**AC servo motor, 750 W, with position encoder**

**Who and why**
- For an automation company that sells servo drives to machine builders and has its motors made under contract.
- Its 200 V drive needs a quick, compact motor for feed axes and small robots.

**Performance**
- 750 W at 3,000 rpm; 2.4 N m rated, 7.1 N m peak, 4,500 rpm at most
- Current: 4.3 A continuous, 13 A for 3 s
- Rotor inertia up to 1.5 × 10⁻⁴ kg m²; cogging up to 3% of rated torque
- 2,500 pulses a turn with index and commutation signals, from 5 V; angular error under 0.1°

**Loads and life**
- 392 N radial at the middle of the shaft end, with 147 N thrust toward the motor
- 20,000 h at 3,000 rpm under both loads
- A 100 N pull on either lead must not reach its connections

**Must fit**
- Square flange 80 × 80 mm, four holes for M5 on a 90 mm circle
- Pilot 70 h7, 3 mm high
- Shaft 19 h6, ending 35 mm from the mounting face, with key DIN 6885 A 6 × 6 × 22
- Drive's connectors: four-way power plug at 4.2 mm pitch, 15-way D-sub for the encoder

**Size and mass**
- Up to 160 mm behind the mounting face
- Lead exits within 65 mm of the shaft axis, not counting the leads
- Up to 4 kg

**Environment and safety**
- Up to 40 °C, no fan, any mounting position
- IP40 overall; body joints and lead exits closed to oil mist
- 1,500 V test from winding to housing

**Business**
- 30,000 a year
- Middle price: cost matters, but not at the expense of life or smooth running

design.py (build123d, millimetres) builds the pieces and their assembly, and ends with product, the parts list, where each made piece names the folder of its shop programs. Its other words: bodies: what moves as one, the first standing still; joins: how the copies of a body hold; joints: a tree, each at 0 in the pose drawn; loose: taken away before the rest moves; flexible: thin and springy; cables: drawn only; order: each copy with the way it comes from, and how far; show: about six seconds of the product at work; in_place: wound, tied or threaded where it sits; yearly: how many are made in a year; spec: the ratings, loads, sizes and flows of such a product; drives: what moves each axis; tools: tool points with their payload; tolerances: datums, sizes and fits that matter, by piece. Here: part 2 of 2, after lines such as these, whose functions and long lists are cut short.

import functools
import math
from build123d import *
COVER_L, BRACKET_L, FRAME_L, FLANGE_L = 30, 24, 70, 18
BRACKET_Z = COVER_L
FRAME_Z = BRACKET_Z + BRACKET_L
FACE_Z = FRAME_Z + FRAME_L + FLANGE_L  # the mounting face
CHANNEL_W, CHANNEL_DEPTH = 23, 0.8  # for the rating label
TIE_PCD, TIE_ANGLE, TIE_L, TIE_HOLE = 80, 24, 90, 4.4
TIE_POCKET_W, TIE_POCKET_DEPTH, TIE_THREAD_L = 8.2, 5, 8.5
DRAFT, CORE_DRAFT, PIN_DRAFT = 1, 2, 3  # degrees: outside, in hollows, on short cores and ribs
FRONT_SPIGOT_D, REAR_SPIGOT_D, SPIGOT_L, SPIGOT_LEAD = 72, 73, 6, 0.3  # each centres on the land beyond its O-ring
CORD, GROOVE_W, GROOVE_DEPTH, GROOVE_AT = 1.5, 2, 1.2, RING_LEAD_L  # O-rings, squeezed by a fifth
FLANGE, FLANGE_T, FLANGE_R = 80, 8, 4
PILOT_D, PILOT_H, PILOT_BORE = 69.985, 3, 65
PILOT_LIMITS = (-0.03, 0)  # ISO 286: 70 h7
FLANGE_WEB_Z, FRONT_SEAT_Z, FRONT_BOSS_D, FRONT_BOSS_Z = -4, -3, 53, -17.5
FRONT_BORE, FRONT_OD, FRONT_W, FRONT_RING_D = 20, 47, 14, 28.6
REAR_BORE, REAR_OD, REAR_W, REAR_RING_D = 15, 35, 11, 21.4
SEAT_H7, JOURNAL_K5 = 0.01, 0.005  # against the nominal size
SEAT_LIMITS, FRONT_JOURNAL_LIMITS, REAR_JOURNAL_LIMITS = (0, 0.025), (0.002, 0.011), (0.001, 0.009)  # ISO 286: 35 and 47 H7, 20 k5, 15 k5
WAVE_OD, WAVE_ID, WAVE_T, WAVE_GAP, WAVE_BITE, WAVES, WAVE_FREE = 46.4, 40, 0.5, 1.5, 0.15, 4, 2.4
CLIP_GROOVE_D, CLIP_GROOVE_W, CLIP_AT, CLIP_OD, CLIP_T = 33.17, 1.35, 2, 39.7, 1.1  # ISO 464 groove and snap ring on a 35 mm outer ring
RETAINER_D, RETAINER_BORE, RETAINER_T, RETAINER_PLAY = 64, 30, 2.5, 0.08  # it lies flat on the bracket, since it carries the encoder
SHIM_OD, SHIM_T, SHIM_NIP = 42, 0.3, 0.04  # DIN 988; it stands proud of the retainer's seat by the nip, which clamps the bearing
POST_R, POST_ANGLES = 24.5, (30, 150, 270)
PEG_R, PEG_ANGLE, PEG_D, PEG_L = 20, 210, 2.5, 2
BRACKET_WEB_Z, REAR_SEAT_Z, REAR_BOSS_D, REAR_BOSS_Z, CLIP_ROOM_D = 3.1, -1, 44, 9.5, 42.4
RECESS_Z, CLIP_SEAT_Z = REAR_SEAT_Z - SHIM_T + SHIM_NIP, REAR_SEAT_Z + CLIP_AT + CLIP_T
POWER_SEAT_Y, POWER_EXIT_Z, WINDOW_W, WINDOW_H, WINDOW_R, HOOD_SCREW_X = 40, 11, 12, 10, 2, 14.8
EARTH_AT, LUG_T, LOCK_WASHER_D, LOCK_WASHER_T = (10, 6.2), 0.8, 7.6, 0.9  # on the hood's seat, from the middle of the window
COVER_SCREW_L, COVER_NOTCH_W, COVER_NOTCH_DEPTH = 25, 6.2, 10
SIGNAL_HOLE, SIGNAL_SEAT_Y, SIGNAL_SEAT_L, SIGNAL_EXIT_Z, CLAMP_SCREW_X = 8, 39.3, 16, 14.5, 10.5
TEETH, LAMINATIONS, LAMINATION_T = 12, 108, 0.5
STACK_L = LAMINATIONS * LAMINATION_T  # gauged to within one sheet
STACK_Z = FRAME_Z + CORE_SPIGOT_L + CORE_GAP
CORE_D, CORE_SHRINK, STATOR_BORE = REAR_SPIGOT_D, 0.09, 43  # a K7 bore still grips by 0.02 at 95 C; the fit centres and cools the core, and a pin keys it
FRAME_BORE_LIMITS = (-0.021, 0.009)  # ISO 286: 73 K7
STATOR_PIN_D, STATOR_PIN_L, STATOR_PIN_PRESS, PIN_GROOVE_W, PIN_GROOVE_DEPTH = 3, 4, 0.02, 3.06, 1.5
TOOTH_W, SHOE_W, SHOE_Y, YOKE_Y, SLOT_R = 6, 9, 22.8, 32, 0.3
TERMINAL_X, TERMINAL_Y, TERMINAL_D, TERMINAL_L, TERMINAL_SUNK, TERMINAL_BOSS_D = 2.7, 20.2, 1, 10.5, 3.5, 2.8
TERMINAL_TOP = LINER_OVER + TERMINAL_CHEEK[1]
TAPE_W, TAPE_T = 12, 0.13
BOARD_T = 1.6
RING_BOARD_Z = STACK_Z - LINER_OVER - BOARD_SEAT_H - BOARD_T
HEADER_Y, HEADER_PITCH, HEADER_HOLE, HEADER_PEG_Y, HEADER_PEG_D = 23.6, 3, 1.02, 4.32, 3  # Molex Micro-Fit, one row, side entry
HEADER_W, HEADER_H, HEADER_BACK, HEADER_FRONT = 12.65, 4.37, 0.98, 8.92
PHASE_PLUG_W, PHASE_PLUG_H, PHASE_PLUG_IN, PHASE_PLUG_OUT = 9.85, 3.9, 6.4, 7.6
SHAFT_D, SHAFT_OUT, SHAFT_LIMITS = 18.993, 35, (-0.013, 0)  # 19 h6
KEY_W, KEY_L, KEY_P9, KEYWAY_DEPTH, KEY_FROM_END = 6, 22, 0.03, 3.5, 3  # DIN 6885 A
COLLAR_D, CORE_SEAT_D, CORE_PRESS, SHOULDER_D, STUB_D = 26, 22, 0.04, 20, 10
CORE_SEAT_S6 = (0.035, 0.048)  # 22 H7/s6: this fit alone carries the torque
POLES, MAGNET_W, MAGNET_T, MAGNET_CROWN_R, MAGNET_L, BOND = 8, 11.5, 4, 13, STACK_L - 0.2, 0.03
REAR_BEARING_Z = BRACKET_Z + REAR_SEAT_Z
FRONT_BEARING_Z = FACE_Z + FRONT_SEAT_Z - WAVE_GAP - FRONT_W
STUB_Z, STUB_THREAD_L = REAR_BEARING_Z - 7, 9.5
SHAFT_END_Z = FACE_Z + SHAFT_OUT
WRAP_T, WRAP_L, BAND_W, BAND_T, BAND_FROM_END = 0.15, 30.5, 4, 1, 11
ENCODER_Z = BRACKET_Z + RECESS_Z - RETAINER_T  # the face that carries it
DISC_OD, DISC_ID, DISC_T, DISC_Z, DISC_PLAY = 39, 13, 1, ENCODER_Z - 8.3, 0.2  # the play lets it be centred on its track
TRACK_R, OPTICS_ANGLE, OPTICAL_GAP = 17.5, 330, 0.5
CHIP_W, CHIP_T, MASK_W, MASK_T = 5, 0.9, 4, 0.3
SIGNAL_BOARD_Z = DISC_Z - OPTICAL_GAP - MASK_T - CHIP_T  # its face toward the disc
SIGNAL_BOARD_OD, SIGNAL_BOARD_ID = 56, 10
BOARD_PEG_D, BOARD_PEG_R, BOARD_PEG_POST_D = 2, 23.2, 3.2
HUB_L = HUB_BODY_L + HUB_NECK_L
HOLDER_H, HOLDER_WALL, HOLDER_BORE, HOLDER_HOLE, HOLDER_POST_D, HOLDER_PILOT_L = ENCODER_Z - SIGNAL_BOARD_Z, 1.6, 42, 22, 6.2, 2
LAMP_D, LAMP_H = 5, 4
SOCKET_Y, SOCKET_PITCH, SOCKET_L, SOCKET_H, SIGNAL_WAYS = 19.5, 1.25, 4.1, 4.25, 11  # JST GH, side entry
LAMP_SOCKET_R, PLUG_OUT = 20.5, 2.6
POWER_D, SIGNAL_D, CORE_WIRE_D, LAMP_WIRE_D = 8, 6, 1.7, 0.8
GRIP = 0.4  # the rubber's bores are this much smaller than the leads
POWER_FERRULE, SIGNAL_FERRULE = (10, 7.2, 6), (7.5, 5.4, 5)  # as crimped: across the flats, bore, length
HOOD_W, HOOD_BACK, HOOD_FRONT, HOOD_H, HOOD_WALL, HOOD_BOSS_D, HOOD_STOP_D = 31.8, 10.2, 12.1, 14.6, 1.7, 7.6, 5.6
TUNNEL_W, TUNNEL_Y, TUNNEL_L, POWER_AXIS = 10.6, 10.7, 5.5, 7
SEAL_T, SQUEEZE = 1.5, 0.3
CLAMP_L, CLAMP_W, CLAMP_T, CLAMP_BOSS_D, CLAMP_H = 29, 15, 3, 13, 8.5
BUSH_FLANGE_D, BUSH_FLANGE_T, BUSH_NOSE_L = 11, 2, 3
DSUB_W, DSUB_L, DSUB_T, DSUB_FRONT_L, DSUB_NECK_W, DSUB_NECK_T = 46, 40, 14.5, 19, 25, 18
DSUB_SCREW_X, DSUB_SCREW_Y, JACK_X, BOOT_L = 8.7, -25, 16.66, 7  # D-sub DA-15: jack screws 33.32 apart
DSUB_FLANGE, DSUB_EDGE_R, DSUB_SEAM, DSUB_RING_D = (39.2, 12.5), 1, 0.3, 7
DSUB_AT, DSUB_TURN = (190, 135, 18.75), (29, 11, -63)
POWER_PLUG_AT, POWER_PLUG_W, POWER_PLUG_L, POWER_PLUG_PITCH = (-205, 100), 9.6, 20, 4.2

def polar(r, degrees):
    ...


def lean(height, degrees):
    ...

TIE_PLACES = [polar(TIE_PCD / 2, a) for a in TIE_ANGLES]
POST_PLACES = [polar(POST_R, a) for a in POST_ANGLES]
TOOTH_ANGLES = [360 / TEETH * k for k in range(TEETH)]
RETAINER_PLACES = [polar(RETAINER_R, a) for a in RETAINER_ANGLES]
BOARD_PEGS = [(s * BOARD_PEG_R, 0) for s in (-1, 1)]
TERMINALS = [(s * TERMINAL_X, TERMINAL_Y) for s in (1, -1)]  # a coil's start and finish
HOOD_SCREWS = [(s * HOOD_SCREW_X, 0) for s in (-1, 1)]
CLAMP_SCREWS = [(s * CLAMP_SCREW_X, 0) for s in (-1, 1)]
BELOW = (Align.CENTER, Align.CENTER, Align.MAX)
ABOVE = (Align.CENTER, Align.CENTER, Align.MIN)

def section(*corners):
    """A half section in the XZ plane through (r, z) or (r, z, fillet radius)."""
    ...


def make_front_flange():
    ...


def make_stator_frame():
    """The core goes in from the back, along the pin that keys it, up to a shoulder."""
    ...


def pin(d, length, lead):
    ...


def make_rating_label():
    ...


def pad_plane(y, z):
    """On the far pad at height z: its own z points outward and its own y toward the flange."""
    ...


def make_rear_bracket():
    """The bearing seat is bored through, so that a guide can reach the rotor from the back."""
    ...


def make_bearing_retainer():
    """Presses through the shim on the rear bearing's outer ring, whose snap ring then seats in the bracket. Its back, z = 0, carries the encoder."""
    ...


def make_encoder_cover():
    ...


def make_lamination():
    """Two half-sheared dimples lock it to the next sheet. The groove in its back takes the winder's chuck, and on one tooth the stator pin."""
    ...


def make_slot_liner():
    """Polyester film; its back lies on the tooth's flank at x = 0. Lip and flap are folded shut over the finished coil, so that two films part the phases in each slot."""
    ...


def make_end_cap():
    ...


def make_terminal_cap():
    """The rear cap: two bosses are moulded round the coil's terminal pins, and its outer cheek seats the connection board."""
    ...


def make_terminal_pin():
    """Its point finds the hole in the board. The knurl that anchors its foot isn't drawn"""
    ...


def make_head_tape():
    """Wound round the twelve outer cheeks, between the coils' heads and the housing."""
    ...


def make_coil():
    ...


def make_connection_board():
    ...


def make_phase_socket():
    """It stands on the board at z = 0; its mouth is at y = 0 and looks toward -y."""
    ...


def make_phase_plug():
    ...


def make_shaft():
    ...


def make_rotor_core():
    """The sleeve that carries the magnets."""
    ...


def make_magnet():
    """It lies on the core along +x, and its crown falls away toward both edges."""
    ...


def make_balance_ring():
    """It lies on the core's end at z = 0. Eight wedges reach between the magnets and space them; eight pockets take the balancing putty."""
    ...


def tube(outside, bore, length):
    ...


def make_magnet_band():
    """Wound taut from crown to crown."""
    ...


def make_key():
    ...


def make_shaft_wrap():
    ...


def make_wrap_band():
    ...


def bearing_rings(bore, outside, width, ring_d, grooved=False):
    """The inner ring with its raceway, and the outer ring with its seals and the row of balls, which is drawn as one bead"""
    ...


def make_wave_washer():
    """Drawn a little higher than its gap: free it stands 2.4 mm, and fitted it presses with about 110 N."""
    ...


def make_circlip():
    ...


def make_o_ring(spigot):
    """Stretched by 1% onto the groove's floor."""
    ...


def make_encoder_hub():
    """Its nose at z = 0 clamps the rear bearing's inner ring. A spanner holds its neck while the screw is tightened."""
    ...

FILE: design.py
def make_encoder_holder():
    """A cup that shields the disc, carries the lamp, and spaces and pegs the board. It lies on the retainer at z = 0, and its own y points to the near side."""
    wall, bore, pilot, slope = HOLDER_WALL, HOLDER_BORE / 2, RETAINER_BORE / 2 - 0.05, lean(HOLDER_H, DRAFT)
    lamp, posts = polar(TRACK_R, -OPTICS_ANGLE), [polar(POST_R, -a) for a in POST_ANGLES]
    with BuildPart() as holder:
        revolve(section((HOLDER_HOLE / 2, 0), (pilot - wall, 0), (pilot - wall, -HOLDER_PILOT_L), (pilot - 0.4, -HOLDER_PILOT_L), (pilot, 0.4 - HOLDER_PILOT_L), (pilot, 0), (bore + wall + slope, 0),
                        (bore + wall, HOLDER_H), (bore + slope, HOLDER_H), (bore, wall, 0.6), (HOLDER_HOLE / 2, wall)), Axis.Z)
        with Locations(*posts):
            Cone(HOLDER_POST_D / 2 + slope, HOLDER_POST_D / 2, HOLDER_H, align=ABOVE)
            Cone(2.7 / 2, 2.7 / 2 + slope, HOLDER_H, align=ABOVE, mode=Mode.SUBTRACT)
        with Locations(*BOARD_PEGS):
            Cone(BOARD_PEG_POST_D / 2 + slope, BOARD_PEG_POST_D / 2, HOLDER_H, align=ABOVE)
            with Locations((0, 0, HOLDER_H - 0.3)):
                add(pin(BOARD_PEG_D - 0.04, BOARD_T + 0.6, 0.3))
        with Locations(lamp):
            Cone(LAMP_D / 2 + wall + 0.1, LAMP_D / 2 + wall, wall + LAMP_H - 1, align=ABOVE)
        with Locations((*lamp, wall)):
            Cylinder(LAMP_D / 2 + 0.05, LAMP_H - 1, align=ABOVE, mode=Mode.SUBTRACT)
        with BuildSketch(Plane.XY.offset(wall)):  # the lamp's wires leave by this slot
            with Locations(polar(TRACK_R + 4, -OPTICS_ANGLE)):
                Rectangle(8, 2.4, rotation=-OPTICS_ANGLE)
        extrude(amount=HOLDER_H, taper=-DRAFT, mode=Mode.SUBTRACT)
        with Locations(polar(PEG_R, -PEG_ANGLE)):
            Cone(PEG_D / 2 - 0.15, PEG_D / 2 - 0.05, PEG_L, align=BELOW)
    return holder.part


def make_encoder_lamp():
    with BuildPart() as lamp:
        revolve(section((0, 0), (LAMP_D / 2, 0), (LAMP_D / 2, LAMP_H - 0.8), (LAMP_D / 2 - 0.4, LAMP_H - 0.8), (LAMP_D / 2 - 1, LAMP_H, 1), (0, LAMP_H)), Axis.Z)
        with Locations((LAMP_D / 2, 0, 0.3)):  # the lead tab clocks it
            Box(2, 2.2, 1.2, align=ABOVE)
    return lamp.part


def make_encoder_board():
    with BuildPart() as board:
        with BuildSketch():
            Circle(SIGNAL_BOARD_OD / 2)
            Circle(SIGNAL_BOARD_ID / 2, mode=Mode.SUBTRACT)
            with Locations(*[polar(POST_R, -a) for a in POST_ANGLES]):
                Circle(2.7 / 2, mode=Mode.SUBTRACT)
            with Locations(*BOARD_PEGS):
                Circle(BOARD_PEG_D / 2, mode=Mode.SUBTRACT)
        extrude(amount=BOARD_T)
    return board.part


def slab(width, thickness):
    with BuildPart() as plate:
        Box(width, width, thickness, align=ABOVE)
    return plate.part


def board_socket(ways):
    """A keyed side-entry socket with a window for the plug's latch; its mouth is at y = 0 and looks toward -y."""
    w, ahead = SOCKET_PITCH * (ways - 1), (Align.CENTER, Align.MIN, Align.MIN)
    with BuildPart() as socket:
        Box(w + 4.5, SOCKET_L, SOCKET_H, align=ahead)
        with Locations((0, 0, 0.55)):
            Box(w + 2.7, SOCKET_L - 1, 2.4, align=ahead, mode=Mode.SUBTRACT)
            Box(2.1, SOCKET_L - 1, 3.1, align=ahead, mode=Mode.SUBTRACT)
        with Locations((0, 1.2, 2)):
            Box(2.1, 1.5, SOCKET_H, align=ahead, mode=Mode.SUBTRACT)
    return socket.part


def board_plug(ways):
    w = SOCKET_PITCH * (ways - 1)
    with BuildPart() as plug:
        with Locations((0, SOCKET_L - 1, 0.6)):
            Box(w + 2.6, SOCKET_L - 1 + PLUG_OUT, 1.8, align=(Align.CENTER, Align.MAX, Align.MIN))
        with BuildSketch(Plane.YZ):  # the latch arm is also its key
            Polygon((-PLUG_OUT, 2.4), (-1.8, 2.4), (-1.8, 3.1), (2.6, 3.1), (2.6, 3.6), (1.25, 4), (1.25, 3.6), (-PLUG_OUT, 3.6), align=None)
        extrude(amount=1, both=True)
    return plug.part


# ================================================================ lead exits; they lie on the pad at z = 0, with the hole in the housing at their origin
HOOD_MID, HOOD_L = (HOOD_FRONT - HOOD_BACK) / 2, HOOD_FRONT + HOOD_BACK
FERRULE_Y = TUNNEL_Y + TUNNEL_L + 0.2
NOSE_Y = FERRULE_Y + POWER_FERRULE[2] + 0.25 + HOOD_WALL


def ferrule(flats, bore, length):
    """A sleeve crimped to a hexagon on a lead's jacket; it bears on rigid plastic against pull and twist."""
    with BuildPart() as sleeve:
        with BuildSketch():
            RegularPolygon(flats / 2, 6, major_radius=False, rotation=30)
            Circle(bore / 2, mode=Mode.SUBTRACT)
        extrude(amount=length)
    return sleeve.part


def hood_outlines(inside, nose_y):
    """The hood's box, and its nose, which ends at nose_y; both this far inside their outer faces."""
    with BuildSketch() as box, Locations((0, HOOD_MID)):
        RectangleRounded(HOOD_W - 2 * inside, HOOD_L - 2 * inside, 3 - inside)
    with BuildSketch() as nose:
        RectangleRounded(TUNNEL_W - SQUEEZE + 2 * (HOOD_WALL - inside), nose_y - inside, 2.2 - inside, align=(Align.CENTER, Align.MIN))
    return box.sketch, nose.sketch


def make_power_hood():
    """A box over the phase plug and the earth screw. Its nose squeezes the seal's tunnel, and holds the ferrule between its walls."""
    base, boss = SEAL_T - SQUEEZE, HOOD_BOSS_D / 2
    height, feet = HOOD_H - base, [(x, y, base) for x, y in HOOD_SCREWS]
    with BuildPart() as hollow:
        for outline in hood_outlines(HOOD_WALL, NOSE_Y):
            extrude(Plane.XY.offset(base) * outline, amount=height - HOOD_WALL, taper=DRAFT)
        with Locations(*feet):
            Cone(boss - 0.1, boss - 0.1 + lean(height, DRAFT), height, align=ABOVE, mode=Mode.SUBTRACT)
    with BuildPart() as hood:
        for outline in hood_outlines(0, NOSE_Y):
            extrude(Plane.XY.offset(base) * outline, amount=height, taper=DRAFT)
        fillet(hood.edges().group_by(Axis.Z)[-1], 1)
        with Locations(*feet):  # the bosses stop on the metal and set the squeeze
            Cone(boss, boss - lean(height, DRAFT), height, align=ABOVE)
            Cylinder(HOOD_STOP_D / 2, base, align=BELOW)
        add(hollow.part, mode=Mode.SUBTRACT)
        with BuildSketch(Plane.XZ.offset(-NOSE_Y)):
            r = POWER_D / 2 + 0.1
            with Locations((0, POWER_AXIS)):
                Circle(r)
            Polygon((-r - 0.15, 0), (r + 0.15, 0), (r, POWER_AXIS), (-r, POWER_AXIS), align=None)
        extrude(amount=2 * HOOD_WALL, mode=Mode.SUBTRACT)
        with Locations(*HOOD_SCREWS):
            Cone(3.6 / 2, 3.3 / 2, HOOD_H, align=ABOVE, mode=Mode.SUBTRACT)
    return hood.part


def make_power_seal():
    """A gasket under the hood's walls, in one piece with the tunnel that seals on the lead's jacket."""
    with BuildPart() as seal:
        with BuildSketch():
            add(hood_outlines(0, TUNNEL_Y + TUNNEL_L + 0.5))
            with Locations((0, HOOD_MID)):
                RectangleRounded(HOOD_W - 2 * HOOD_WALL, HOOD_L - 2 * HOOD_WALL, 3, mode=Mode.SUBTRACT)
            with Locations(*HOOD_SCREWS):
                Circle(HOOD_BOSS_D / 2 + 0.1)
                Circle(HOOD_STOP_D / 2 + 0.05, mode=Mode.SUBTRACT)
        extrude(amount=SEAL_T)
        with BuildSketch(Plane.XY.offset(SEAL_T)):
            with Locations((0, TUNNEL_Y + TUNNEL_L / 2)):
                RectangleRounded(TUNNEL_W, TUNNEL_L, 1)
        extrude(amount=HOOD_H - HOOD_WALL + SQUEEZE - SEAL_T, taper=DRAFT)
        with BuildSketch(Plane.XZ.offset(-NOSE_Y)):
            with Locations((0, POWER_AXIS)):
                Circle((POWER_D - GRIP) / 2)
        extrude(amount=NOSE_Y - TUNNEL_Y, mode=Mode.SUBTRACT)
    return seal.part


def make_signal_clamp():
    """Its recess squeezes the bush's flange, and the hexagon behind that holds the ferrule."""
    recess, (flats, _, length), hole = BUSH_FLANGE_T - SQUEEZE, SIGNAL_FERRULE, SIGNAL_D / 2 + 0.1
    with BuildPart() as clamp:
        with BuildSketch():
            RectangleRounded(CLAMP_L, CLAMP_W, 4)
        extrude(amount=CLAMP_T, taper=CORE_DRAFT)
        revolve(section((0, CLAMP_T), (CLAMP_BOSS_D / 2, CLAMP_T), (CLAMP_BOSS_D / 2 - 0.5, CLAMP_H, 1), (0, CLAMP_H)), Axis.Z)
        revolve(section((0, 0), (BUSH_FLANGE_D / 2 + 0.6, 0), (BUSH_FLANGE_D / 2 + 0.5, recess, 0.5), (hole, recess), (hole, CLAMP_H - 1), (hole + 0.6, CLAMP_H), (0, CLAMP_H)), Axis.Z, mode=Mode.SUBTRACT)
        with BuildSketch(Plane.XY.offset(recess)):
            RegularPolygon(flats / 2 + 0.14, 6, major_radius=False, rotation=30)
        extrude(amount=length, taper=DRAFT, mode=Mode.SUBTRACT)
        with Locations(*CLAMP_SCREWS):
            Hole(3.4 / 2)
    return clamp.part


def make_signal_bush():
    bore, r, flange = (SIGNAL_D - GRIP) / 2, SIGNAL_HOLE / 2, BUSH_FLANGE_D / 2
    with BuildPart() as bush:
        revolve(section((bore, -BUSH_NOSE_L), (r - 0.1, -BUSH_NOSE_L), (r, 0), (flange, 0), (flange, BUSH_FLANGE_T), (bore, BUSH_FLANGE_T)), Axis.Z)
    return bush.part


def make_earth_lug():
    with BuildPart() as lug:
        with BuildSketch():
            Circle(3.5)
            Rectangle(6, 3, align=(Align.MIN, Align.CENTER))
            Circle(4.3 / 2, mode=Mode.SUBTRACT)
        extrude(amount=LUG_T)
        with BuildSketch(Plane.YZ.offset(4.5)):
            with Locations((0, 1.7)):
                Circle(1.6)
                Circle(CORE_WIRE_D / 2, mode=Mode.SUBTRACT)
        extrude(amount=5)
    return lug.part


# ================================================================ plugs; they face along their own +y
DSUB_SCREWS = [(s * DSUB_SCREW_X, DSUB_SCREW_Y) for s in (-1, 1)]


def make_dsub_hood():
    """Its front is y = 0. The two halves of the metal hood are one solid with their seam"""
    w, neck, t, ramp = DSUB_W / 2, DSUB_NECK_W / 2, DSUB_T / 2, DSUB_SCREW_Y - 1
    with BuildPart() as hood:
        with BuildSketch() as plan:
            side = [(w, 0), (w, -DSUB_FRONT_L), (neck + 1, -DSUB_FRONT_L), (neck, -DSUB_FRONT_L - 3), (neck, -DSUB_L)]
            Polygon(*side[::-1], *[(-x, y) for x, y in side], align=None)
            fillet([v for v in plan.vertices() if v.Y < -1 and (abs(v.X) > w - 1 or v.Y < 1 - DSUB_L)], 2.5)
        extrude(amount=DSUB_NECK_T / 2, both=True)
        with BuildSketch(Plane.YZ):  # it swells toward the cable clamp
            side = [(0, t), (ramp, t), (ramp - 10, DSUB_NECK_T / 2), (-DSUB_L, DSUB_NECK_T / 2)]
            Polygon(*side, *[(y, -z) for y, z in side[::-1]], align=None)
        extrude(amount=DSUB_W, both=True, mode=Mode.INTERSECT)
        across = [e for e in hood.edges().filter_by(Axis.X) if e.center().Y > 1 - DSUB_L]
        fillet([e for e in hood.edges() if abs(e.center().Z) > t - 0.1 and e not in across], DSUB_EDGE_R)
        with Locations(*DSUB_SCREWS):  # raised rings round the screws
            Cylinder(DSUB_RING_D / 2, t + 0.6, align=ABOVE)
        with BuildSketch():
            add(plan.sketch)
            offset(amount=1)
            add(offset(plan.sketch, amount=-DSUB_SEAM, mode=Mode.PRIVATE), mode=Mode.SUBTRACT)
        extrude(amount=DSUB_SEAM / 2, both=True, mode=Mode.SUBTRACT)
        with BuildSketch():  # room for the insert and the wires
            Rectangle(27, 18, align=(Align.CENTER, Align.MAX))
            Rectangle(10, DSUB_L - 3, align=(Align.CENTER, Align.MAX))
        extrude(amount=t - 1.8, both=True, mode=Mode.SUBTRACT)
        Box(DSUB_FLANGE[0], 7, DSUB_FLANGE[1], align=(Align.CENTER, Align.MAX, Align.CENTER), mode=Mode.SUBTRACT)
        with BuildSketch(Plane.XZ):
            Circle(4.5)
            with Locations((-JACK_X, 0), (JACK_X, 0)):
                Circle(1.5)
        extrude(amount=DSUB_L, mode=Mode.SUBTRACT)
        with Locations(*[(x, y, t + 0.6) for x, y in DSUB_SCREWS]):
            CounterBoreHole(2.5 / 2, 2.5, 3.8)
        with BuildSketch(Plane.XY.offset(t)):
            with Locations((0, -9)):
                Rectangle(13, 9)
        extrude(amount=-0.3, mode=Mode.SUBTRACT)
    return hood.part


def make_dsub_insert():
    """DA-15 male: flange at y = 0, D-shaped shell and 15 pins in front, solder cups behind."""
    with BuildPart() as insert:
        with BuildSketch(Plane.XZ):
            Rectangle(*DSUB_FLANGE)
            with Locations((-JACK_X, 0), (JACK_X, 0)):
                Circle(1.55, mode=Mode.SUBTRACT)
        extrude(amount=1)
        with BuildSketch(Plane.XZ):
            RectangleRounded(26, 8.5, 2)
        extrude(amount=6)
        with BuildSketch(Plane.XZ) as shell:
            Trapezoid(26.8, 9.1, 80, rotation=180)
            fillet(shell.vertices(), 2.6)
            offset(amount=-0.4, mode=Mode.SUBTRACT)
            with Locations((0, 1.42)), GridLocations(2.74, 0, 8, 1):
                Circle(0.5)
            with Locations((0, -1.42)), GridLocations(2.74, 0, 7, 1):
                Circle(0.5)
        extrude(amount=-6)
    return insert.part


def make_jack_screw():
    """Its head bears on the hood's shoulder at z = 0."""
    with BuildPart() as screw:
        Cylinder(2.4, 3, align=ABOVE)
        Cylinder(2.84 / 2, DSUB_FRONT_L - 1, align=BELOW)
        with Locations((0, 0, 3)):
            Box(5, 0.8, 1.2, align=BELOW, mode=Mode.SUBTRACT)
    return screw.part


def make_dsub_boot():
    bore = SIGNAL_D / 2
    with BuildPart() as boot:
        revolve(section((bore, -3), (4.5, -3), (4.5, 2), (3.6, BOOT_L - 1.2), (4, BOOT_L - 1), (4, BOOT_L), (bore, BOOT_L)), Axis.Z)
    return boot.part


def make_power_plug():
    """Four-way nylon plug with its latch; the wires enter at y = 0."""
    w = POWER_PLUG_W
    with BuildPart() as plug:
        Box(w, POWER_PLUG_L * 0.55, w, align=(Align.CENTER, Align.MIN, Align.CENTER))
        with BuildSketch(Plane.XZ):
            with GridLocations(POWER_PLUG_PITCH, POWER_PLUG_PITCH, 2, 2):
                RectangleRounded(3.6, 3.6, 0.8)
        extrude(amount=-POWER_PLUG_L)
        for y, depth in ((0, -6), (POWER_PLUG_L, 7)):
            with BuildSketch(Plane.XZ.offset(-y)):
                with GridLocations(POWER_PLUG_PITCH, POWER_PLUG_PITCH, 2, 2):
                    Circle(1.3)
            extrude(amount=depth, mode=Mode.SUBTRACT)
        with BuildSketch(Plane.YZ):
            Polygon((7, w / 2), (9, w / 2), (9, w / 2 + 1.8), (16, w / 2 + 1.8), (16, w / 2 + 0.8), (18.5, w / 2 + 3), (2, w / 2 + 3), (2, w / 2 + 1.8), (7, w / 2 + 1.8), align=None)
        extrude(amount=2, both=True)
    return plug.part


# ================================================================ screws; the head bears at z = 0
def cap_screw(d, length):
    """ISO 4762"""
    head, key = {3: (5.5, 2.5), 4: (7, 3)}[d]
    with BuildPart() as screw:
        revolve(section((0, -length), (0.38 * d, -length), (d / 2, 0.12 * d - length), (d / 2, 0), (head / 2, 0), (head / 2, 0.9 * d), (head / 2 - 0.1 * d, d), (0, d)), Axis.Z)
        with BuildSketch(Plane.XY.offset(d)):
            RegularPolygon(key / 2, 6, major_radius=False)
        extrude(amount=-0.55 * d, mode=Mode.SUBTRACT)
    return screw.part


def pan_screw(d, length):
    """ISO 7045"""
    head, high = {2.5: (5, 2.1), 3: (5.6, 2.4)}[d]
    with BuildPart() as screw:
        revolve(section((0, -length), (0.38 * d, -length), (d / 2, 0.12 * d - length), (d / 2, 0), (head / 2, 0), (head / 2, high, 0.55 * high), (0, high)), Axis.Z)
        with BuildSketch(Plane.XY.offset(high)):
            Rectangle(d, 0.22 * d)
            Rectangle(0.22 * d, d)
        extrude(amount=-0.55 * high, mode=Mode.SUBTRACT)
    return screw.part


# ================================================================ places
def back(z, r=0, angle=0):
    """At height z, r from the axis toward angle, with its own z pointing to the back of the motor."""
    return Pos(*polar(r, angle), z) * Rot(0, 0, angle) * Rot(180, 0, 0)


TOOTH_PLACES = [Pos(0, 0, STACK_Z) * Rot(0, 0, a) for a in TOOTH_ANGLES]
POWER_PLACE = pad_plane(POWER_SEAT_Y, BRACKET_Z + POWER_EXIT_Z).location
SIGNAL_PLACE = pad_plane(SIGNAL_SEAT_Y, SIGNAL_EXIT_Z).location
EARTH_PLACE = POWER_PLACE * Pos(*EARTH_AT) * Rot(0, 0, 180)
PHASE_PLACE = back(RING_BOARD_Z) * Pos(0, -HEADER_Y - HEADER_FRONT)
STACK_ENDS = [Pos(0, 0, STACK_Z + STACK_L), back(STACK_Z)]
SOCKET_PLACE = back(SIGNAL_BOARD_Z - BOARD_T) * Pos(0, -SOCKET_Y)
LAMP_SOCKET_PLACE = back(SIGNAL_BOARD_Z - BOARD_T, LAMP_SOCKET_R, OPTICS_ANGLE) * Rot(0, 0, 90)
LAMP_PLACE = back(ENCODER_Z - HOLDER_WALL, TRACK_R, OPTICS_ANGLE)
DSUB_PLACE = Location(DSUB_AT, DSUB_TURN)
POWER_PLUG_PLACE = Pos(*POWER_PLUG_AT, POWER_PLUG_W / 2) * Rot(0, 0, 90)
GROOVE_MID = GROOVE_AT + GROOVE_W / 2

if __name__ == "__main__":
    lamination, liner, end_cap, terminal_cap, coil = make_lamination(), make_slot_liner(), make_end_cap(), make_terminal_cap(), make_coil()
    terminal_pin, head_tape, magnet, balance_ring = make_terminal_pin(), make_head_tape(), make_magnet(), make_balance_ring()
    tie_screw, cover_screw, retainer_screw, board_screw = cap_screw(4, TIE_L), cap_screw(3, COVER_SCREW_L), cap_screw(3, 8), pan_screw(2.5, 14)
    hood_screw, clamp_screw, dsub_screw, jack_screw, rear_o_ring = pan_screw(3, 20), pan_screw(3, 8), pan_screw(2.5, 8), make_jack_screw(), make_o_ring(REAR_SPIGOT_D)
    front_inner, front_outer = bearing_rings(FRONT_BORE, FRONT_OD, FRONT_W, FRONT_RING_D)
    rear_inner, rear_outer = bearing_rings(REAR_BORE, REAR_OD, REAR_W, REAR_RING_D, grooved=True)
    liner_places = [Pos(s * TOOTH_W / 2, (SHOE_Y + YOKE_Y) / 2, STACK_L / 2) * Rot(0, 90 - s * 90, 0) for s in (1, -1)]
    assembly = Compound(children=[
        Pos(0, 0, BRACKET_Z) * make_rear_bracket(),  # Rear bracket-1
        Pos(0, 0, FRAME_Z) * make_stator_frame(),  # Stator frame-1
        Pos(0, 0, FACE_Z) * make_front_flange(),  # Front flange-1
        Pos(0, 0, 0) * make_encoder_cover(),  # Encoder cover-1
        Pos(0, CHANNEL_DEPTH - FLANGE / 2, FRAME_Z + FRAME_L / 2) * Rot(90, 0, 0) * make_rating_label(),  # Rating label-1
        *[Pos(x, y, FACE_Z - TIE_POCKET_DEPTH) * tie_screw for x, y in TIE_PLACES],  # Tie screw
        *[Pos(x, y) * back(COVER_NOTCH_DEPTH) * cover_screw for x, y in TIE_PLACES],  # Cover screw
        Pos(0, 0, FACE_Z - FLANGE_L - GROOVE_MID) * make_o_ring(FRONT_SPIGOT_D),  # Flange O-ring-1
        *[Pos(0, 0, z) * rear_o_ring for z in (FRAME_Z + GROOVE_MID, BRACKET_Z - GROOVE_MID)],  # Bracket O-ring
        *[tooth * Pos(0, 0, k * LAMINATION_T) * lamination for tooth in TOOTH_PLACES for k in range(LAMINATIONS)],  # Lamination
        *[tooth * place * liner for tooth in TOOTH_PLACES for place in liner_places],  # Slot liner
        *[tooth * Pos(0, 0, STACK_L) * end_cap for tooth in TOOTH_PLACES],  # End cap
        *[tooth * Rot(0, 180, 0) * terminal_cap for tooth in TOOTH_PLACES],  # Terminal cap
        *[tooth * Pos(x, y) * back(TERMINAL_SUNK - TERMINAL_TOP) * terminal_pin for tooth in TOOTH_PLACES for x, y in TERMINALS],  # Terminal pin
        *[tooth * coil for tooth in TOOTH_PLACES],  # Coil
        Pos(0, 0, RING_BOARD_Z) * make_connection_board(),  # Connection board-1
        PHASE_PLACE * make_phase_socket(),  # Phase socket-1
        PHASE_PLACE * make_phase_plug(),  # Phase plug-1
        *[end * head_tape for end in STACK_ENDS],  # Head tape
        Pos(0, CHANNEL_DEPTH - FLANGE / 2 + 0.1, STACK_Z + STACK_L / 2) * Rot(-90, 0, 0) * pin(STATOR_PIN_D, STATOR_PIN_L, 0.3),  # Stator pin-1
        Pos(0, 0, STUB_Z) * make_shaft(),  # Shaft-1
        pad_plane(SHAFT_D / 2 - KEYWAY_DEPTH, SHAFT_END_Z - KEY_FROM_END - KEY_L / 2).location * make_key(),  # Key-1
        Pos(0, 0, STACK_Z) * make_rotor_core(),  # Rotor core-1
        *[end * balance_ring for end in STACK_ENDS],  # Balance ring
        *[Pos(0, 0, STACK_Z + 0.1) * Rot(0, 0, 360 / POLES * k) * magnet for k in range(POLES)],  # Magnet
        Pos(0, 0, STACK_Z + 0.1) * make_magnet_band(),  # Magnet band-1
        Pos(0, 0, FRONT_BEARING_Z) * front_inner,  # Front bearing inner ring-1
        Pos(0, 0, FRONT_BEARING_Z) * front_outer,  # Front bearing outer ring-1
        Pos(0, 0, REAR_BEARING_Z) * rear_inner,  # Rear bearing inner ring-1
        Pos(0, 0, REAR_BEARING_Z) * rear_outer,  # Rear bearing outer ring-1
        Pos(0, 0, FRONT_BEARING_Z + FRONT_W - WAVE_BITE) * make_wave_washer(),  # Wave washer-1
        Pos(0, 0, REAR_BEARING_Z + CLIP_AT) * make_circlip(),  # Circlip-1
        Pos(0, 0, REAR_BEARING_Z - SHIM_T) * tube(SHIM_OD, RETAINER_BORE, SHIM_T),  # Bearing shim-1
        Pos(0, 0, ENCODER_Z) * make_bearing_retainer(),  # Bearing retainer-1
        *[Pos(x, y) * back(ENCODER_Z) * retainer_screw for x, y in RETAINER_PLACES],  # Retainer screw
        back(REAR_BEARING_Z) * make_encoder_hub(),  # Encoder hub-1
        back(REAR_BEARING_Z - HUB_L) * cap_screw(4, 16),  # Hub screw-1
        back(DISC_Z + DISC_T) * tube(DISC_OD, DISC_ID, DISC_T),  # Code disc-1
        back(ENCODER_Z) * make_encoder_holder(),  # Encoder holder-1
        LAMP_PLACE * make_encoder_lamp(),  # Encoder lamp-1
        back(SIGNAL_BOARD_Z) * make_encoder_board(),  # Encoder board-1
        back(SIGNAL_BOARD_Z + CHIP_T, TRACK_R, OPTICS_ANGLE) * slab(CHIP_W, CHIP_T),  # Photo chip-1
        back(DISC_Z - OPTICAL_GAP, TRACK_R, OPTICS_ANGLE) * slab(MASK_W, MASK_T),  # Optical mask-1
        *[Pos(x, y) * back(SIGNAL_BOARD_Z - BOARD_T) * board_screw for x, y in POST_PLACES],  # Board screw
        SOCKET_PLACE * board_socket(SIGNAL_WAYS),  # Signal socket-1
        SOCKET_PLACE * board_plug(SIGNAL_WAYS),  # Signal plug-1
        LAMP_SOCKET_PLACE * board_socket(2),  # Lamp socket-1
        LAMP_SOCKET_PLACE * board_plug(2),  # Lamp plug-1
        EARTH_PLACE * make_earth_lug(),  # Earth lug-1
        EARTH_PLACE * Pos(0, 0, LUG_T) * tube(LOCK_WASHER_D, 4.1, LOCK_WASHER_T),  # Lock washer-1
        EARTH_PLACE * Pos(0, 0, LUG_T + LOCK_WASHER_T) * cap_screw(4, 8),  # Earth screw-1
        POWER_PLACE * make_power_seal(),  # Power seal-1
        POWER_PLACE * make_power_hood(),  # Power hood-1
        *[POWER_PLACE * Pos(x, y, HOOD_H) * hood_screw for x, y in HOOD_SCREWS],  # Hood screw
        POWER_PLACE * Pos(0, FERRULE_Y, POWER_AXIS) * Rot(-90, 0, 0) * ferrule(*POWER_FERRULE),  # Power ferrule-1
        SIGNAL_PLACE * Pos(0, 0, BUSH_FLANGE_T - SQUEEZE) * ferrule(*SIGNAL_FERRULE),  # Signal ferrule-1
        SIGNAL_PLACE * make_signal_bush(),  # Signal bush-1
        SIGNAL_PLACE * make_signal_clamp(),  # Signal clamp-1
        *[SIGNAL_PLACE * Pos(x, y, CLAMP_T) * clamp_screw for x, y in CLAMP_SCREWS],  # Clamp screw
        DSUB_PLACE * make_dsub_hood(),  # D-sub hood-1
        DSUB_PLACE * Pos(0, -6, 0) * make_dsub_insert(),  # D-sub insert-1
        DSUB_PLACE * Pos(0, -DSUB_L, 0) * Rot(90, 0, 0) * make_dsub_boot(),  # D-sub boot-1
        *[DSUB_PLACE * Pos(x, y, DSUB_T / 2 - 3.2) * dsub_screw for x, y in DSUB_SCREWS],  # D-sub screw
        *[DSUB_PLACE * Pos(s * JACK_X, -DSUB_FRONT_L, 0) * Rot(90, 0, 0) * jack_screw for s in (-1, 1)],  # Jack screw
        POWER_PLUG_PLACE * make_power_plug(),  # Power plug-1
        Pos(0, 0, SHAFT_END_Z) * make_shaft_wrap(),  # Shaft wrap-1
        Pos(0, 0, SHAFT_END_Z - BAND_FROM_END) * make_wrap_band(),  # Wrap band-1
    ])

# ================================================================ product
CREAM, UP, DOWN, OUT, IN = "#e2ddc9 paint", [0, 0, 1], [0, 0, -1], [0, 1, 0], [0, -1, 0]


def copies(name, count, first=1):
    return [f"{name}-{k}" for k in range(first, first + count)]


def sheet(tooth, k):
    return f"Lamination-{tooth % TEETH * LAMINATIONS + k + 1}"

def point(place, x=0, y=0, z=0):
    return [round(v, 2) for v in (place * Pos(x, y, z)).position]


def heading(place, x=0, y=0, z=0):
    return [round(v, 4) for v in (place * Pos(x, y, z)).position - place.position]


def put(names, way, travel):
    return {"put": [names] if isinstance(names, str) else names, "from": list(way), "travel": travel}


def fit(d, z, limits):
    """A seat that is drawn with diameter d at height z of its piece; its limits count from the whole millimetre."""
    return {"at": [d / 2, 0, z], "size": [round(round(d) + limit - d, 3) for limit in limits]}


def wound_tooth(t):
    """The pins join their cap in its mould. The sheets are stacked in the stamping die, which presses each on the last and parts them off by height."""
    tooth = TOOTH_PLACES[t]
    return {"group": f"tooth {t + 1}", "steps": [
        {"group": f"terminal cap {t + 1}", "steps": [put(f"Terminal cap-{t + 1}", DOWN, 10), put(copies("Terminal pin", 2, 2 * t + 1), DOWN, 10)]},
        *[put(sheet(t, k), UP, 3) for k in range(LAMINATIONS)],
        put(f"Slot liner-{2 * t + 1}", heading(tooth, x=1), 12), put(f"Slot liner-{2 * t + 2}", heading(tooth, x=-1), 12),
        put(f"End cap-{t + 1}", UP, 10), put(f"@terminal cap {t + 1}", DOWN, 10),
        {"put": [f"Coil-{t + 1}"], "in_place": "wound"}]}


def cable(d, finish, *stations):
    return {"d": d, "finish": finish, "through": [["housing", list(at), list(way)] for at, way in stations]}


POWER_Z, POWER_Y = BRACKET_Z + POWER_EXIT_Z, POWER_SEAT_Y + POWER_AXIS
JACKET_Z, SIGNAL_JACKET_Y, STRIPPED, FOLD_R, LOOP_R = POWER_Z + TUNNEL_Y - 0.5, 35, 18, 2.5, 5
POWER_WAY = [((0, POWER_Y, JACKET_Z), UP), ((0, POWER_Y, POWER_Z + NOSE_Y + 1), UP), ((-15.5, 63, 90), (-0.63, 0.67, 0.39)), ((-36, 83, 98), (-0.8, 0.52, 0.3)), ((-61, 91, 109), (-0.92, 0.08, 0.37)),
             ((-101, 84, 120), (-0.94, -0.3, 0.18)), ((-143, 82, 98), (-0.5, 0.15, -0.85)), ((-154, 91, 42), (-0.2, 0.2, -0.96)),
             (point(POWER_PLUG_PLACE, 0, -STRIPPED, 0), heading(POWER_PLUG_PLACE, y=1))]


def power_core(finish, x, z, cavity, *inside):
    """One core of the power lead: from under the hood to its place (x, z) in the jacket, and along that into its cavity of the plug."""
    side, along = Vector(1, 0, 0), []
    for at, way in POWER_WAY:
        ahead = Vector(way).normalized()
        side = (side - ahead * side.dot(ahead)).normalized()
        along.append((point(Plane(at, side, ahead).location, x, -z), way))
    u, v = (k * POWER_PLUG_PITCH / 2 for k in cavity)
    return cable(CORE_WIRE_D, finish, *inside, *along, *[(point(POWER_PLUG_PLACE, u, y, v), heading(POWER_PLUG_PLACE, y=1)) for y in (0, 6)])


def phase_end(way):
    return [(point(PHASE_PLACE, way * HEADER_PITCH, y - PHASE_PLUG_OUT, HEADER_H / 2), OUT) for y in (4, 0)]


def earth_end():
    """From the lug, once round under the hood, so that the earth is the last core to come taut."""
    y, low, high = EARTH_AT[1], 1.7, POWER_AXIS + 2
    loop = [((-1, 0), (-1, 0)), ((-2, -1), (0, -1)), ((-1, -2), (1, 0)), ((0, -1), (0, 1))]
    return [(point(EARTH_PLACE, 6, 0, low), heading(EARTH_PLACE, x=1)),
            *[(point(POWER_PLACE, u * LOOP_R, y + v * LOOP_R, low + (high - low) * k / 3), heading(POWER_PLACE, *way, 0.3 * (0 < k < 3))) for k, ((u, v), way) in enumerate(loop)]]


def lamp_wire(finish, side):
    out, inward = heading(LAMP_PLACE, x=1), heading(LAMP_PLACE, x=-1)
    return cable(LAMP_WIRE_D, finish, (point(LAMP_PLACE, 3.5, side * 0.45, 0.9), out), (point(LAMP_PLACE, 8, side * 0.45, 0.9), out), (point(LAMP_PLACE, 13.3, side * 0.5, 6.2), DOWN),
                 (point(LAMP_PLACE, 8, side * 0.6, HOLDER_H + 1.5), inward), (point(LAMP_SOCKET_PLACE, side * SOCKET_PITCH / 2, -PLUG_OUT, 1.5), inward))


def signal_wire(way, finish):
    """From the plug, through a fold of 30 mm that lets the cover be lifted off, into the jacket."""
    k = way - SIGNAL_WAYS // 2
    x, y, z = point(SOCKET_PLACE, k * SOCKET_PITCH, -PLUG_OUT, 1.5)
    fold = [((0, 0), OUT), ((1, 1), DOWN), ((0, 2), IN), ((-3, 2), IN), ((-4, 3), DOWN), ((-3, 4), OUT), ((0, 4), OUT)]
    return cable(LAMP_WIRE_D, finish, *[((x, y + u * FOLD_R, z - v * FOLD_R), toward) for (u, v), toward in fold], ((k * 0.42, SIGNAL_JACKET_Y, SIGNAL_EXIT_Z + (-1) ** way * 0.5), OUT))


SIGNAL_COLOURS = ("white", "black", "red", "pink", "green", "blue", "yellow", "orange", "light blue", "purple", "grey")

# Supply and signals; the drive, with its fuses, overload guard, contactor, stop circuit and dynamic brake, stands in a cabinet of its own.
#   Motor rail: three phases from the drive, 200 V class, 4.3 A rated and 13 A for 3 s. Power plug, power lead (4 x 0.75 mm2), cores U red, V white and W black,
#     phase plug, phase socket, connection board, terminal pins, four coils in series for each phase, star point on the board. Both plugs bear 13 A.
#   Earth: power plug, green core, ring terminal under a screw of its own on the bare seat of the hood.
#   Encoder rail: 5 V 0.15 A from the drive. D-sub plug, encoder lead, signal socket J1 (5 V, 0 V, pairs A, B, Z and RX, screen), encoder board.
#   Lamp: about 10 mA, 25 mA at most, lamp socket J2 and two wires. There is no brake and no fan.
CABLES = [
    cable(POWER_D, "black rubber", *POWER_WAY),
    power_core("red plastic", 1.9, 0, (1, 1), *phase_end(1)),
    power_core("white plastic", 0, 1, (-1, 1), *phase_end(0)),
    power_core("black plastic", -1.9, 0, (-1, -1), *phase_end(-1)),
    power_core("green plastic", 0, -2, (1, -1), *earth_end()),
    cable(SIGNAL_D, "black rubber", ((0, SIGNAL_JACKET_Y, SIGNAL_EXIT_Z), OUT), (point(SIGNAL_PLACE, z=CLAMP_H + 2.5), OUT), ((25, 76, 26), (0.88, 0.25, 0.4)), ((62, 76, 44), (0.95, -0.22, 0.22)),
          ((95, 73, 44), (0.93, 0.25, -0.27)), ((116, 84, 33), (0.7, 0.52, -0.5)),
          (point(DSUB_PLACE, y=-DSUB_L - BOOT_L), heading(DSUB_PLACE, y=1)), (point(DSUB_PLACE, y=-12), heading(DSUB_PLACE, y=1))),
    *[signal_wire(way, f"{colour} plastic") for way, colour in enumerate(SIGNAL_COLOURS)],
    lamp_wire("red plastic", -1), lamp_wire("black plastic", 1),
]

product = {
    "name": "AC servo motor, 750 W",
    "yearly": 30000,
    "pieces": {
        "Front flange": {"folder": "front_flange", "material": "aluminium A380", "finish": CREAM},
        "Stator frame": {"folder": "stator_frame", "material": "aluminium 6063-T6", "finish": CREAM},
        "Rear bracket": {"folder": "rear_bracket", "material": "aluminium A380", "finish": CREAM},
        "Encoder cover": {"folder": "encoder_cover", "material": "aluminium A380", "finish": CREAM},
        "Rating label": {"folder": "rating_label", "material": "PET", "finish": "#d0d0cc plastic"},
        "Lamination": {"folder": "lamination", "material": "electrical steel M400-50A", "finish": "steel"},
        "Slot liner": {"folder": "slot_liner", "material": "PET", "finish": "white plastic"},
        "End cap": {"folder": "end_cap", "material": "PBT-GF30 V0", "finish": "#efe9d8 plastic"},
        "Terminal cap": {"folder": "terminal_cap", "material": "PBT-GF30 V0", "finish": "#efe9d8 plastic"},
        "Coil": {"folder": "coil", "material": "copper", "finish": "copper", "flexible": True},  # soft wire, wound on its tooth; the varnish then sets it hard
        "Connection board": {"folder": "connection_board", "material": "FR4", "finish": "green plastic"},
        "Shaft": {"folder": "shaft", "material": "steel C45", "finish": "steel"},
        "Rotor core": {"folder": "rotor_core", "material": "structural steel S355", "finish": "steel"},
        "Balance ring": {"folder": "balance_ring", "material": "PBT-GF30", "finish": "black plastic"},
        "Bearing retainer": {"folder": "bearing_retainer", "material": "steel DC01", "finish": "zinc steel"},
        "Encoder hub": {"folder": "encoder_hub", "material": "aluminium 6061-T6", "finish": "aluminium"},
        "Encoder holder": {"folder": "encoder_holder", "material": "PBT-GF30", "finish": "black plastic"},
        "Encoder board": {"folder": "encoder_board", "material": "FR4", "finish": "green plastic"},
        "Power hood": {"folder": "power_hood", "material": "PBT-GF30 V0", "finish": "#e2ddc9 plastic"},
        "Power seal": {"folder": "power_seal", "material": "rubber NBR", "finish": "black rubber"},
        "Signal clamp": {"folder": "signal_clamp", "material": "PBT-GF30 V0", "finish": "#e2ddc9 plastic"},
        "Signal bush": {"folder": "signal_bush", "material": "rubber NBR", "finish": "black rubber"},
        "Tie screw": {"bought": f"ISO4762 M4x{TIE_L}", "finish": "blackened steel"},
        "Cover screw": {"bought": f"ISO4762 M3x{COVER_SCREW_L}", "finish": "blackened steel"},
        "Hub screw": {"bought": "ISO4762 M4x16", "finish": "blackened steel"},
        "Retainer screw": {"bought": "ISO4762 M3x8"},
        "Board screw": {"bought": "ISO7045 M2.5x14"},
        "Stator pin": {"bought": f"ISO2338 {STATOR_PIN_D}x{STATOR_PIN_L}"},
        "Terminal pin": {"bought": f"coil former terminal pin {TERMINAL_D} x {TERMINAL_L}, tinned, knurled and pointed", "material": "phosphor bronze", "finish": "tin", "grams": 0.07},
        "Head tape": {"bought": f"polyester insulating tape {TAPE_W} wide, class F, two turns", "material": "PET", "finish": "#e3c93a plastic", "grams": 0.4},
        "Phase socket": {"bought": "Molex Micro-Fit+ side-entry header socket, one row, 3 ways, 600 V 13 A", "material": "PA6-GF30 V0", "finish": "black plastic", "grams": 1},
        "Phase plug": {"bought": "Molex Micro-Fit+ plug with contacts, one row, 3 ways, 600 V 13 A", "material": "PA6", "finish": "black plastic", "grams": 0.7},
        "Power ferrule": {"bought": "crimp ferrule for an 8 mm cable, crimped to a 10 mm hexagon", "material": "brass C260", "finish": "nickel", "grams": 2.3},
        "Signal ferrule": {"bought": "crimp ferrule for a 6 mm cable, crimped to a 7.5 mm hexagon", "material": "brass C260", "finish": "nickel", "grams": 1.1},
        "Earth screw": {"bought": "ISO4762 M4x8"},
        "Lock washer": {"bought": "spring lock washer DIN 127 B M4", "material": "spring steel", "finish": "zinc steel", "grams": 0.2},  # pressed flat, without its slit
        "Hood screw": {"bought": "ISO7045 M3x20", "finish": "blackened steel"},
        "Clamp screw": {"bought": "ISO7045 M3x8", "finish": "blackened steel"},
        "Flange O-ring": {"bought": f"ORING {FRONT_SPIGOT_D - 2 * CORD:g}x{CORD}", "material": "rubber NBR"},
        "Bracket O-ring": {"bought": f"ORING {REAR_SPIGOT_D - 2 * CORD:g}x{CORD}", "material": "rubber NBR"},
        "Front bearing inner ring": {"bought": "BEARING 6204", "grams": 31},
        "Front bearing outer ring": {"bought": "BEARING 6204", "grams": 79},
        "Rear bearing inner ring": {"bought": "ball bearing 6202-2RZ NR C3, 15 x 35 x 11, with snap ring groove", "material": "bearing steel 100Cr6", "finish": "steel", "grams": 13},
        "Rear bearing outer ring": {"bought": "ball bearing 6202-2RZ NR C3, 15 x 35 x 11, with snap ring groove", "material": "bearing steel 100Cr6", "finish": "steel", "grams": 32},
        "Wave washer": {"bought": f"wave spring washer {WAVE_OD} x {WAVE_ID} x {WAVE_T} for a 47 mm bearing, {WAVES} waves, free height {WAVE_FREE}", "material": "spring steel", "finish": "blackened steel",
                        "grams": 1.7, "flexible": True},
        "Circlip": {"bought": "bearing snap ring (circlip) ISO 464, SP 35", "material": "spring steel", "finish": "blackened steel", "grams": 3, "flexible": True},
        "Bearing shim": {"bought": f"shim ring DIN 988 {RETAINER_BORE} x {SHIM_OD} x {SHIM_T}", "material": "spring steel", "finish": "steel", "grams": 1.6},
        "Key": {"bought": "parallel key DIN 6885 A 6 x 6 x 22", "material": "steel C45", "finish": "steel", "grams": 5.8},
        "Magnet": {"bought": f"NdFeB N42SH arc magnet {MAGNET_W} x {MAGNET_T} x {MAGNET_L:g}, seat R16.7, crown R{MAGNET_CROWN_R}, nickel plated", "material": "neodymium", "finish": "nickel", "grams": 18},
        "Magnet band": {"bought": "aramid banding tape with epoxy, 0.25 thick", "material": "aramid", "finish": "#b89a3c plastic", "grams": 2.4},
        "Code disc": {"bought": "chrome-on-glass code disc 39 x 13 x 1, 2500 lines, index and 8-pole commutation tracks", "material": "glass", "finish": "clear", "grams": 2.7},
        "Optical mask": {"bought": "chrome-on-glass reticle 4 x 4 x 0.3", "material": "glass", "finish": "dark grey plastic", "grams": 0.02},
        "Photo chip": {"bought": "encoder photo chip iC-PT3925, QFN-32, 5 V 0.05 W", "material": "epoxy", "finish": "black plastic", "grams": 0.07},
        "Encoder lamp": {"bought": "infrared emitter 850 nm with collimating lens and leads, 1.5 V 30 mA", "material": "steel", "finish": "nickel", "grams": 0.3},
        "Signal socket": {"bought": "JST GH socket SM11B-GHS-TB, 11 ways", "material": "PA6", "finish": "#efe9d8 plastic", "grams": 0.35},
        "Signal plug": {"bought": "JST GH plug GHR-11V-S, 11 ways", "material": "PBT-GF30", "finish": "white plastic", "grams": 0.3},
        "Lamp socket": {"bought": "JST GH socket SM02B-GHS-TB, 2 ways", "material": "PA6", "finish": "#efe9d8 plastic", "grams": 0.1},
        "Lamp plug": {"bought": "JST GH plug GHR-02V-S, 2 ways", "material": "PBT-GF30", "finish": "white plastic", "grams": 0.07},
        "Earth lug": {"bought": "earth ring terminal M4, 0.75 mm2", "material": "copper", "finish": "tin", "grams": 0.5},
        "D-sub hood": {"bought": "D-sub DA-15 plug with metal hood", "material": "zinc", "finish": "#a39a86 paint", "grams": 48},
        "D-sub insert": {"bought": "D-sub DA-15 plug with metal hood", "material": "steel", "finish": "nickel", "grams": 7},
        "D-sub boot": {"bought": "D-sub DA-15 plug with metal hood", "material": "rubber", "finish": "black rubber", "grams": 0.4},
        "D-sub screw": {"bought": "D-sub DA-15 plug with metal hood", "material": "steel", "finish": "blackened steel", "grams": 0.5},
        "Jack screw": {"bought": "D-sub DA-15 plug with metal hood", "material": "steel", "finish": "nickel", "grams": 1.2},
        "Power plug": {"bought": "four-way nylon plug Molex Mini-Fit Plus with high-current contacts, 600 V 13 A", "material": "PA6", "finish": "white plastic", "grams": 3},
        "Shaft wrap": {"bought": "polythene packing film", "material": "LDPE", "finish": "clear", "grams": 0.3},
        "Wrap band": {"bought": f"rubber band {BAND_W} x {BAND_T}", "material": "rubber NR", "finish": "#d6b62c rubber", "grams": 0.2},
    },
    "bodies": {
        "housing": ["Rear bracket-1"],
        "rotor": ["Shaft-1", "Key-1", "Rotor core-1", *copies("Balance ring", 2), *copies("Magnet", POLES), "Magnet band-1",
                  "Front bearing inner ring-1", "Rear bearing inner ring-1", "Encoder hub-1", "Hub screw-1", "Code disc-1"],
        "packing": ["Shaft wrap-1", "Wrap band-1"],
    },
    "joins": [
        *[[sheet(t, k), sheet(t, k + 1), "press"] for t in range(TEETH) for k in range(LAMINATIONS - 1)],  # the dimples
        # A laser weld in the groove along each seam, made in a sizing ring that holds the outside to 0.015; it is listed at its two ends only
        *[[sheet(t, k), sheet(t + 1, k), "weld"] for t in range(TEETH) for k in (0, LAMINATIONS - 1)],
        [sheet(0, 0), "Stator frame-1", "press"],
        ["Stator pin-1", "Stator frame-1", "press"],
        # The impregnating varnish bonds each coil to its liners and caps, and these to the stack
        *[[f"Coil-{t + 1}", name, "glue"] for t in range(TEETH) for name in (*copies("Slot liner", 2, 2 * t + 1), f"End cap-{t + 1}", f"Terminal cap-{t + 1}")],
        *[[f"{name}-{t + 1}", sheet(t, end), "glue"] for t in range(TEETH) for name, end in (("End cap", LAMINATIONS - 1), ("Terminal cap", 0))],
        ["Head tape-1", "End cap-1", "glue"], ["Head tape-2", "Terminal cap-1", "glue"],
        *[[name, other, how] for t in range(TEETH) for name in copies("Terminal pin", 2, 2 * t + 1)
          for other, how in ((f"Terminal cap-{t + 1}", "overmould"), (f"Coil-{t + 1}", "solder"), ("Connection board-1", "solder"))],
        ["Phase socket-1", "Connection board-1", "solder"], ["Phase plug-1", "Phase socket-1", "snap"],
        ["Rating label-1", "Stator frame-1", "glue"],
        ["Rotor core-1", "Shaft-1", "press"], ["Key-1", "Shaft-1", "press"],
        ["Front bearing inner ring-1", "Shaft-1", "press"], ["Rear bearing inner ring-1", "Shaft-1", "press"],
        ["Circlip-1", "Rear bearing outer ring-1", "snap"],  # spread with pliers, it springs into its groove
        *[[name, "Rotor core-1", "glue"] for name in copies("Balance ring", 2)],
        *[[name, other, "glue"] for name in copies("Magnet", POLES) for other in ("Rotor core-1", "Magnet band-1")],
        # Thread lock of a grade that can be undone, on the screw that turns, on the retainer's and on those that clamp plastic
        ["Hub screw-1", "Shaft-1", "glue"], *[[name, "Rear bracket-1", "glue"] for name in (*copies("Retainer screw", 3), *copies("Hood screw", 2))],
        *[[name, "Bearing retainer-1", "glue"] for name in copies("Board screw", 3)], *[[name, "Encoder cover-1", "glue"] for name in copies("Clamp screw", 2)],
        ["Code disc-1", "Encoder hub-1", "glue"], ["Encoder lamp-1", "Encoder holder-1", "glue"], ["Optical mask-1", "Photo chip-1", "glue"],
        *[[name, "Encoder board-1", "solder"] for name in ("Photo chip-1", "Signal socket-1", "Lamp socket-1")],
        ["Signal plug-1", "Signal socket-1", "snap"], ["Lamp plug-1", "Lamp socket-1", "snap"],
        ["Wrap band-1", "Shaft wrap-1", "tie"],  # the band is stretched over the film and holds it on the shaft
    ],
    "joints": [
        {"name": "shaft", "type": "hinge", "on": "housing", "moves": "rotor", "at": [0, 0, FACE_Z], "axis": UP},
        {"name": "unwrap", "type": "slide", "on": "rotor", "moves": "packing", "at": [0, 0, SHAFT_END_Z], "axis": UP, "range": [0, WRAP_L + 11], "loose": True},
    ],
    "drives": [{"joint": "shaft", "by": ["Coil-1", "Magnet-1"], "rated": 2.4, "peak": 7.1, "speed": 4500 * 6, "brake": False}],
    "tools": [{"on": "Shaft-1", "at": [0, 0, SHAFT_END_Z], "payload_kg": 15}],
    "tolerances": {
        "Shaft": {"features": [fit(CORE_SEAT_D + CORE_PRESS, STACK_Z + STACK_L / 2 - STUB_Z, CORE_SEAT_S6), fit(SHAFT_D, FACE_Z + SHAFT_OUT / 2 - STUB_Z, SHAFT_LIMITS),
                               fit(FRONT_BORE + JOURNAL_K5, FRONT_BEARING_Z + FRONT_W / 2 - STUB_Z, FRONT_JOURNAL_LIMITS),
                               fit(REAR_BORE + JOURNAL_K5, REAR_BEARING_Z + REAR_W / 2 - STUB_Z, REAR_JOURNAL_LIMITS)]},
        "Stator frame": {"features": [fit(CORE_D, STACK_Z + STACK_L / 2 - FRAME_Z, FRAME_BORE_LIMITS)]},
        "Front flange": {"features": [fit(PILOT_D, PILOT_H / 2, PILOT_LIMITS), fit(FRONT_OD + SEAT_H7, FRONT_SEAT_Z - FRONT_W / 2, SEAT_LIMITS)]},
        "Rear bracket": {"features": [fit(REAR_OD + SEAT_H7, (CLIP_SEAT_Z + REAR_BOSS_Z) / 2, SEAT_LIMITS)]},
    },
    "cables": CABLES,
    # Leads and varnish have no steps. The stator is varnished by itself, with its socket masked. Seal, bush, cover, clamp and ferrules are slid over their leads,
    # and the ferrules crimped, before the plugs are fitted
    "order": [
        *[wound_tooth(t) for t in range(TEETH)],
        {"group": "frame", "steps": [put("Stator frame-1", UP, 10), put("Stator pin-1", IN, 10)]},
        {"group": "ring board", "steps": [put("Connection board-1", DOWN, 10), put("Phase socket-1", DOWN, 10)]},
        {"group": "stator", "steps": [
            *[put(f"@tooth {t + 1}", UP, 90) for t in range(TEETH)],
            {"put": copies("Head tape", 2), "in_place": "wound"}, put("@frame", UP, 85), put("@ring board", DOWN, 15)]},
        # A gauge lines up the two rings' wedges. Once banded, the rotor is magnetised, and balanced on its journals in two planes to G2.5 (4 g mm) with half a key,
        # by putty in the rings' pockets; the putty isn't drawn
        {"group": "rotor", "steps": [
            put("Shaft-1", UP, 10), put("Rotor core-1", DOWN, 100), put("Balance ring-1", UP, 70), put("Balance ring-2", DOWN, 50),
            *[put(f"Magnet-{k + 1}", (*polar(1, 360 / POLES * k), 0), 15) for k in range(POLES)],
            {"put": ["Magnet band-1"], "in_place": "wound"},
            put(["Front bearing inner ring-1", "Front bearing outer ring-1"], UP, 60), put(["Rear bearing inner ring-1", "Rear bearing outer ring-1"], DOWN, 25)]},
        {"group": "flange", "steps": [put("Front flange-1", UP, 10), put("Flange O-ring-1", DOWN, 10)]},
        {"group": "board", "steps": [put("Encoder board-1", DOWN, 10), put("Photo chip-1", UP, 10), put("Optical mask-1", UP, 10), put(["Signal socket-1", "Lamp socket-1"], DOWN, 10)]},
        put("Rear bracket-1", UP, 10), put("Bracket O-ring-1", UP, 10), put("Bracket O-ring-2", DOWN, 10), put("@stator", UP, 25),
        # The rotor goes in between two centres, the lower of which reaches up through the bearing seat; they hold it until the flange is on
        put("@rotor", UP, 110), put("Circlip-1", DOWN, 15),
        # With the snap ring seated, the shim is chosen by a depth gauge, from 0.2 to 0.5 in steps of 0.05, to stand 0.02 to 0.07 proud; that suits any bearing and ring within ISO 464
        put("Bearing shim-1", DOWN, 15), put("Bearing retainer-1", DOWN, 15), put(copies("Retainer screw", 3), DOWN, 15),
        put("Wave washer-1", UP, 45), put("@flange", UP, 65), put(copies("Tie screw", 4), UP, 100),
        put("Encoder holder-1", DOWN, 15), put("Encoder lamp-1", DOWN, 15), put("Encoder hub-1", DOWN, 20), put("Hub screw-1", DOWN, 20),
        # On wet glue the disc is turned to the commutation angle, and its track centred within 0.005 of the turning shaft under a camera; then the glue is cured by light
        put("Code disc-1", DOWN, 20), put("@board", DOWN, 15), put(copies("Board screw", 3), DOWN, 22),
        put("Lamp plug-1", heading(LAMP_SOCKET_PLACE, y=-1), 10), put("Signal plug-1", OUT, 10),
        put("Encoder cover-1", DOWN, 35), put(copies("Cover screw", 4), DOWN, 40),
        put("Phase plug-1", OUT, 20), put("Earth lug-1", OUT, 15), put("Lock washer-1", OUT, 15), put("Earth screw-1", OUT, 15),
        put(["Power seal-1", "Signal bush-1"], OUT, 15), put(["Power ferrule-1", "Signal ferrule-1"], OUT, 15),
        put(["Power hood-1", "Signal clamp-1"], OUT, 20), put([*copies("Hood screw", 2), *copies("Clamp screw", 2)], OUT, 25),
        put(["D-sub hood-1", "D-sub insert-1", "D-sub boot-1", *copies("D-sub screw", 2), *copies("Jack screw", 2)], UP, 20), put("Power plug-1", UP, 20),
        put("Rating label-1", IN, 10), put("Key-1", OUT, 12),
        {"group": "packing", "steps": [put("Shaft wrap-1", UP, 10), put("Wrap band-1", UP, 15)]}, put("@packing", UP, WRAP_L + 5),
    ],
    "show": [
        {"move": {"unwrap": WRAP_L + 11}, "seconds": 0.8},
        {"move": {"shaft": 90}, "seconds": 0.6}, {"move": {"shaft": 180}, "seconds": 0.6}, {"move": {"shaft": -180}, "seconds": 1.2},
        {"move": {"shaft": 1080}, "seconds": 2.8, "steady": True},
    ],
    "spec": {
        "grams": 3200,
        "volts": 200, "watts": 750, "ip": 40,  # three phases from the drive, not the mains; the open plugs and the shaft gap set the IP number
        "mates": [["Front flange-1", "PCD 90"]],
        "loads": [{"on": "Shaft-1", "newtons": 392, "way": [1, 0, 0], "at": [0, 0, FACE_Z + SHAFT_OUT / 2]}, {"on": "Shaft-1", "newtons": 147, "way": DOWN, "at": [0, 0, SHAFT_END_Z]},
                  {"joint": "shaft", "newton_metres": 7.1}],
    },
}
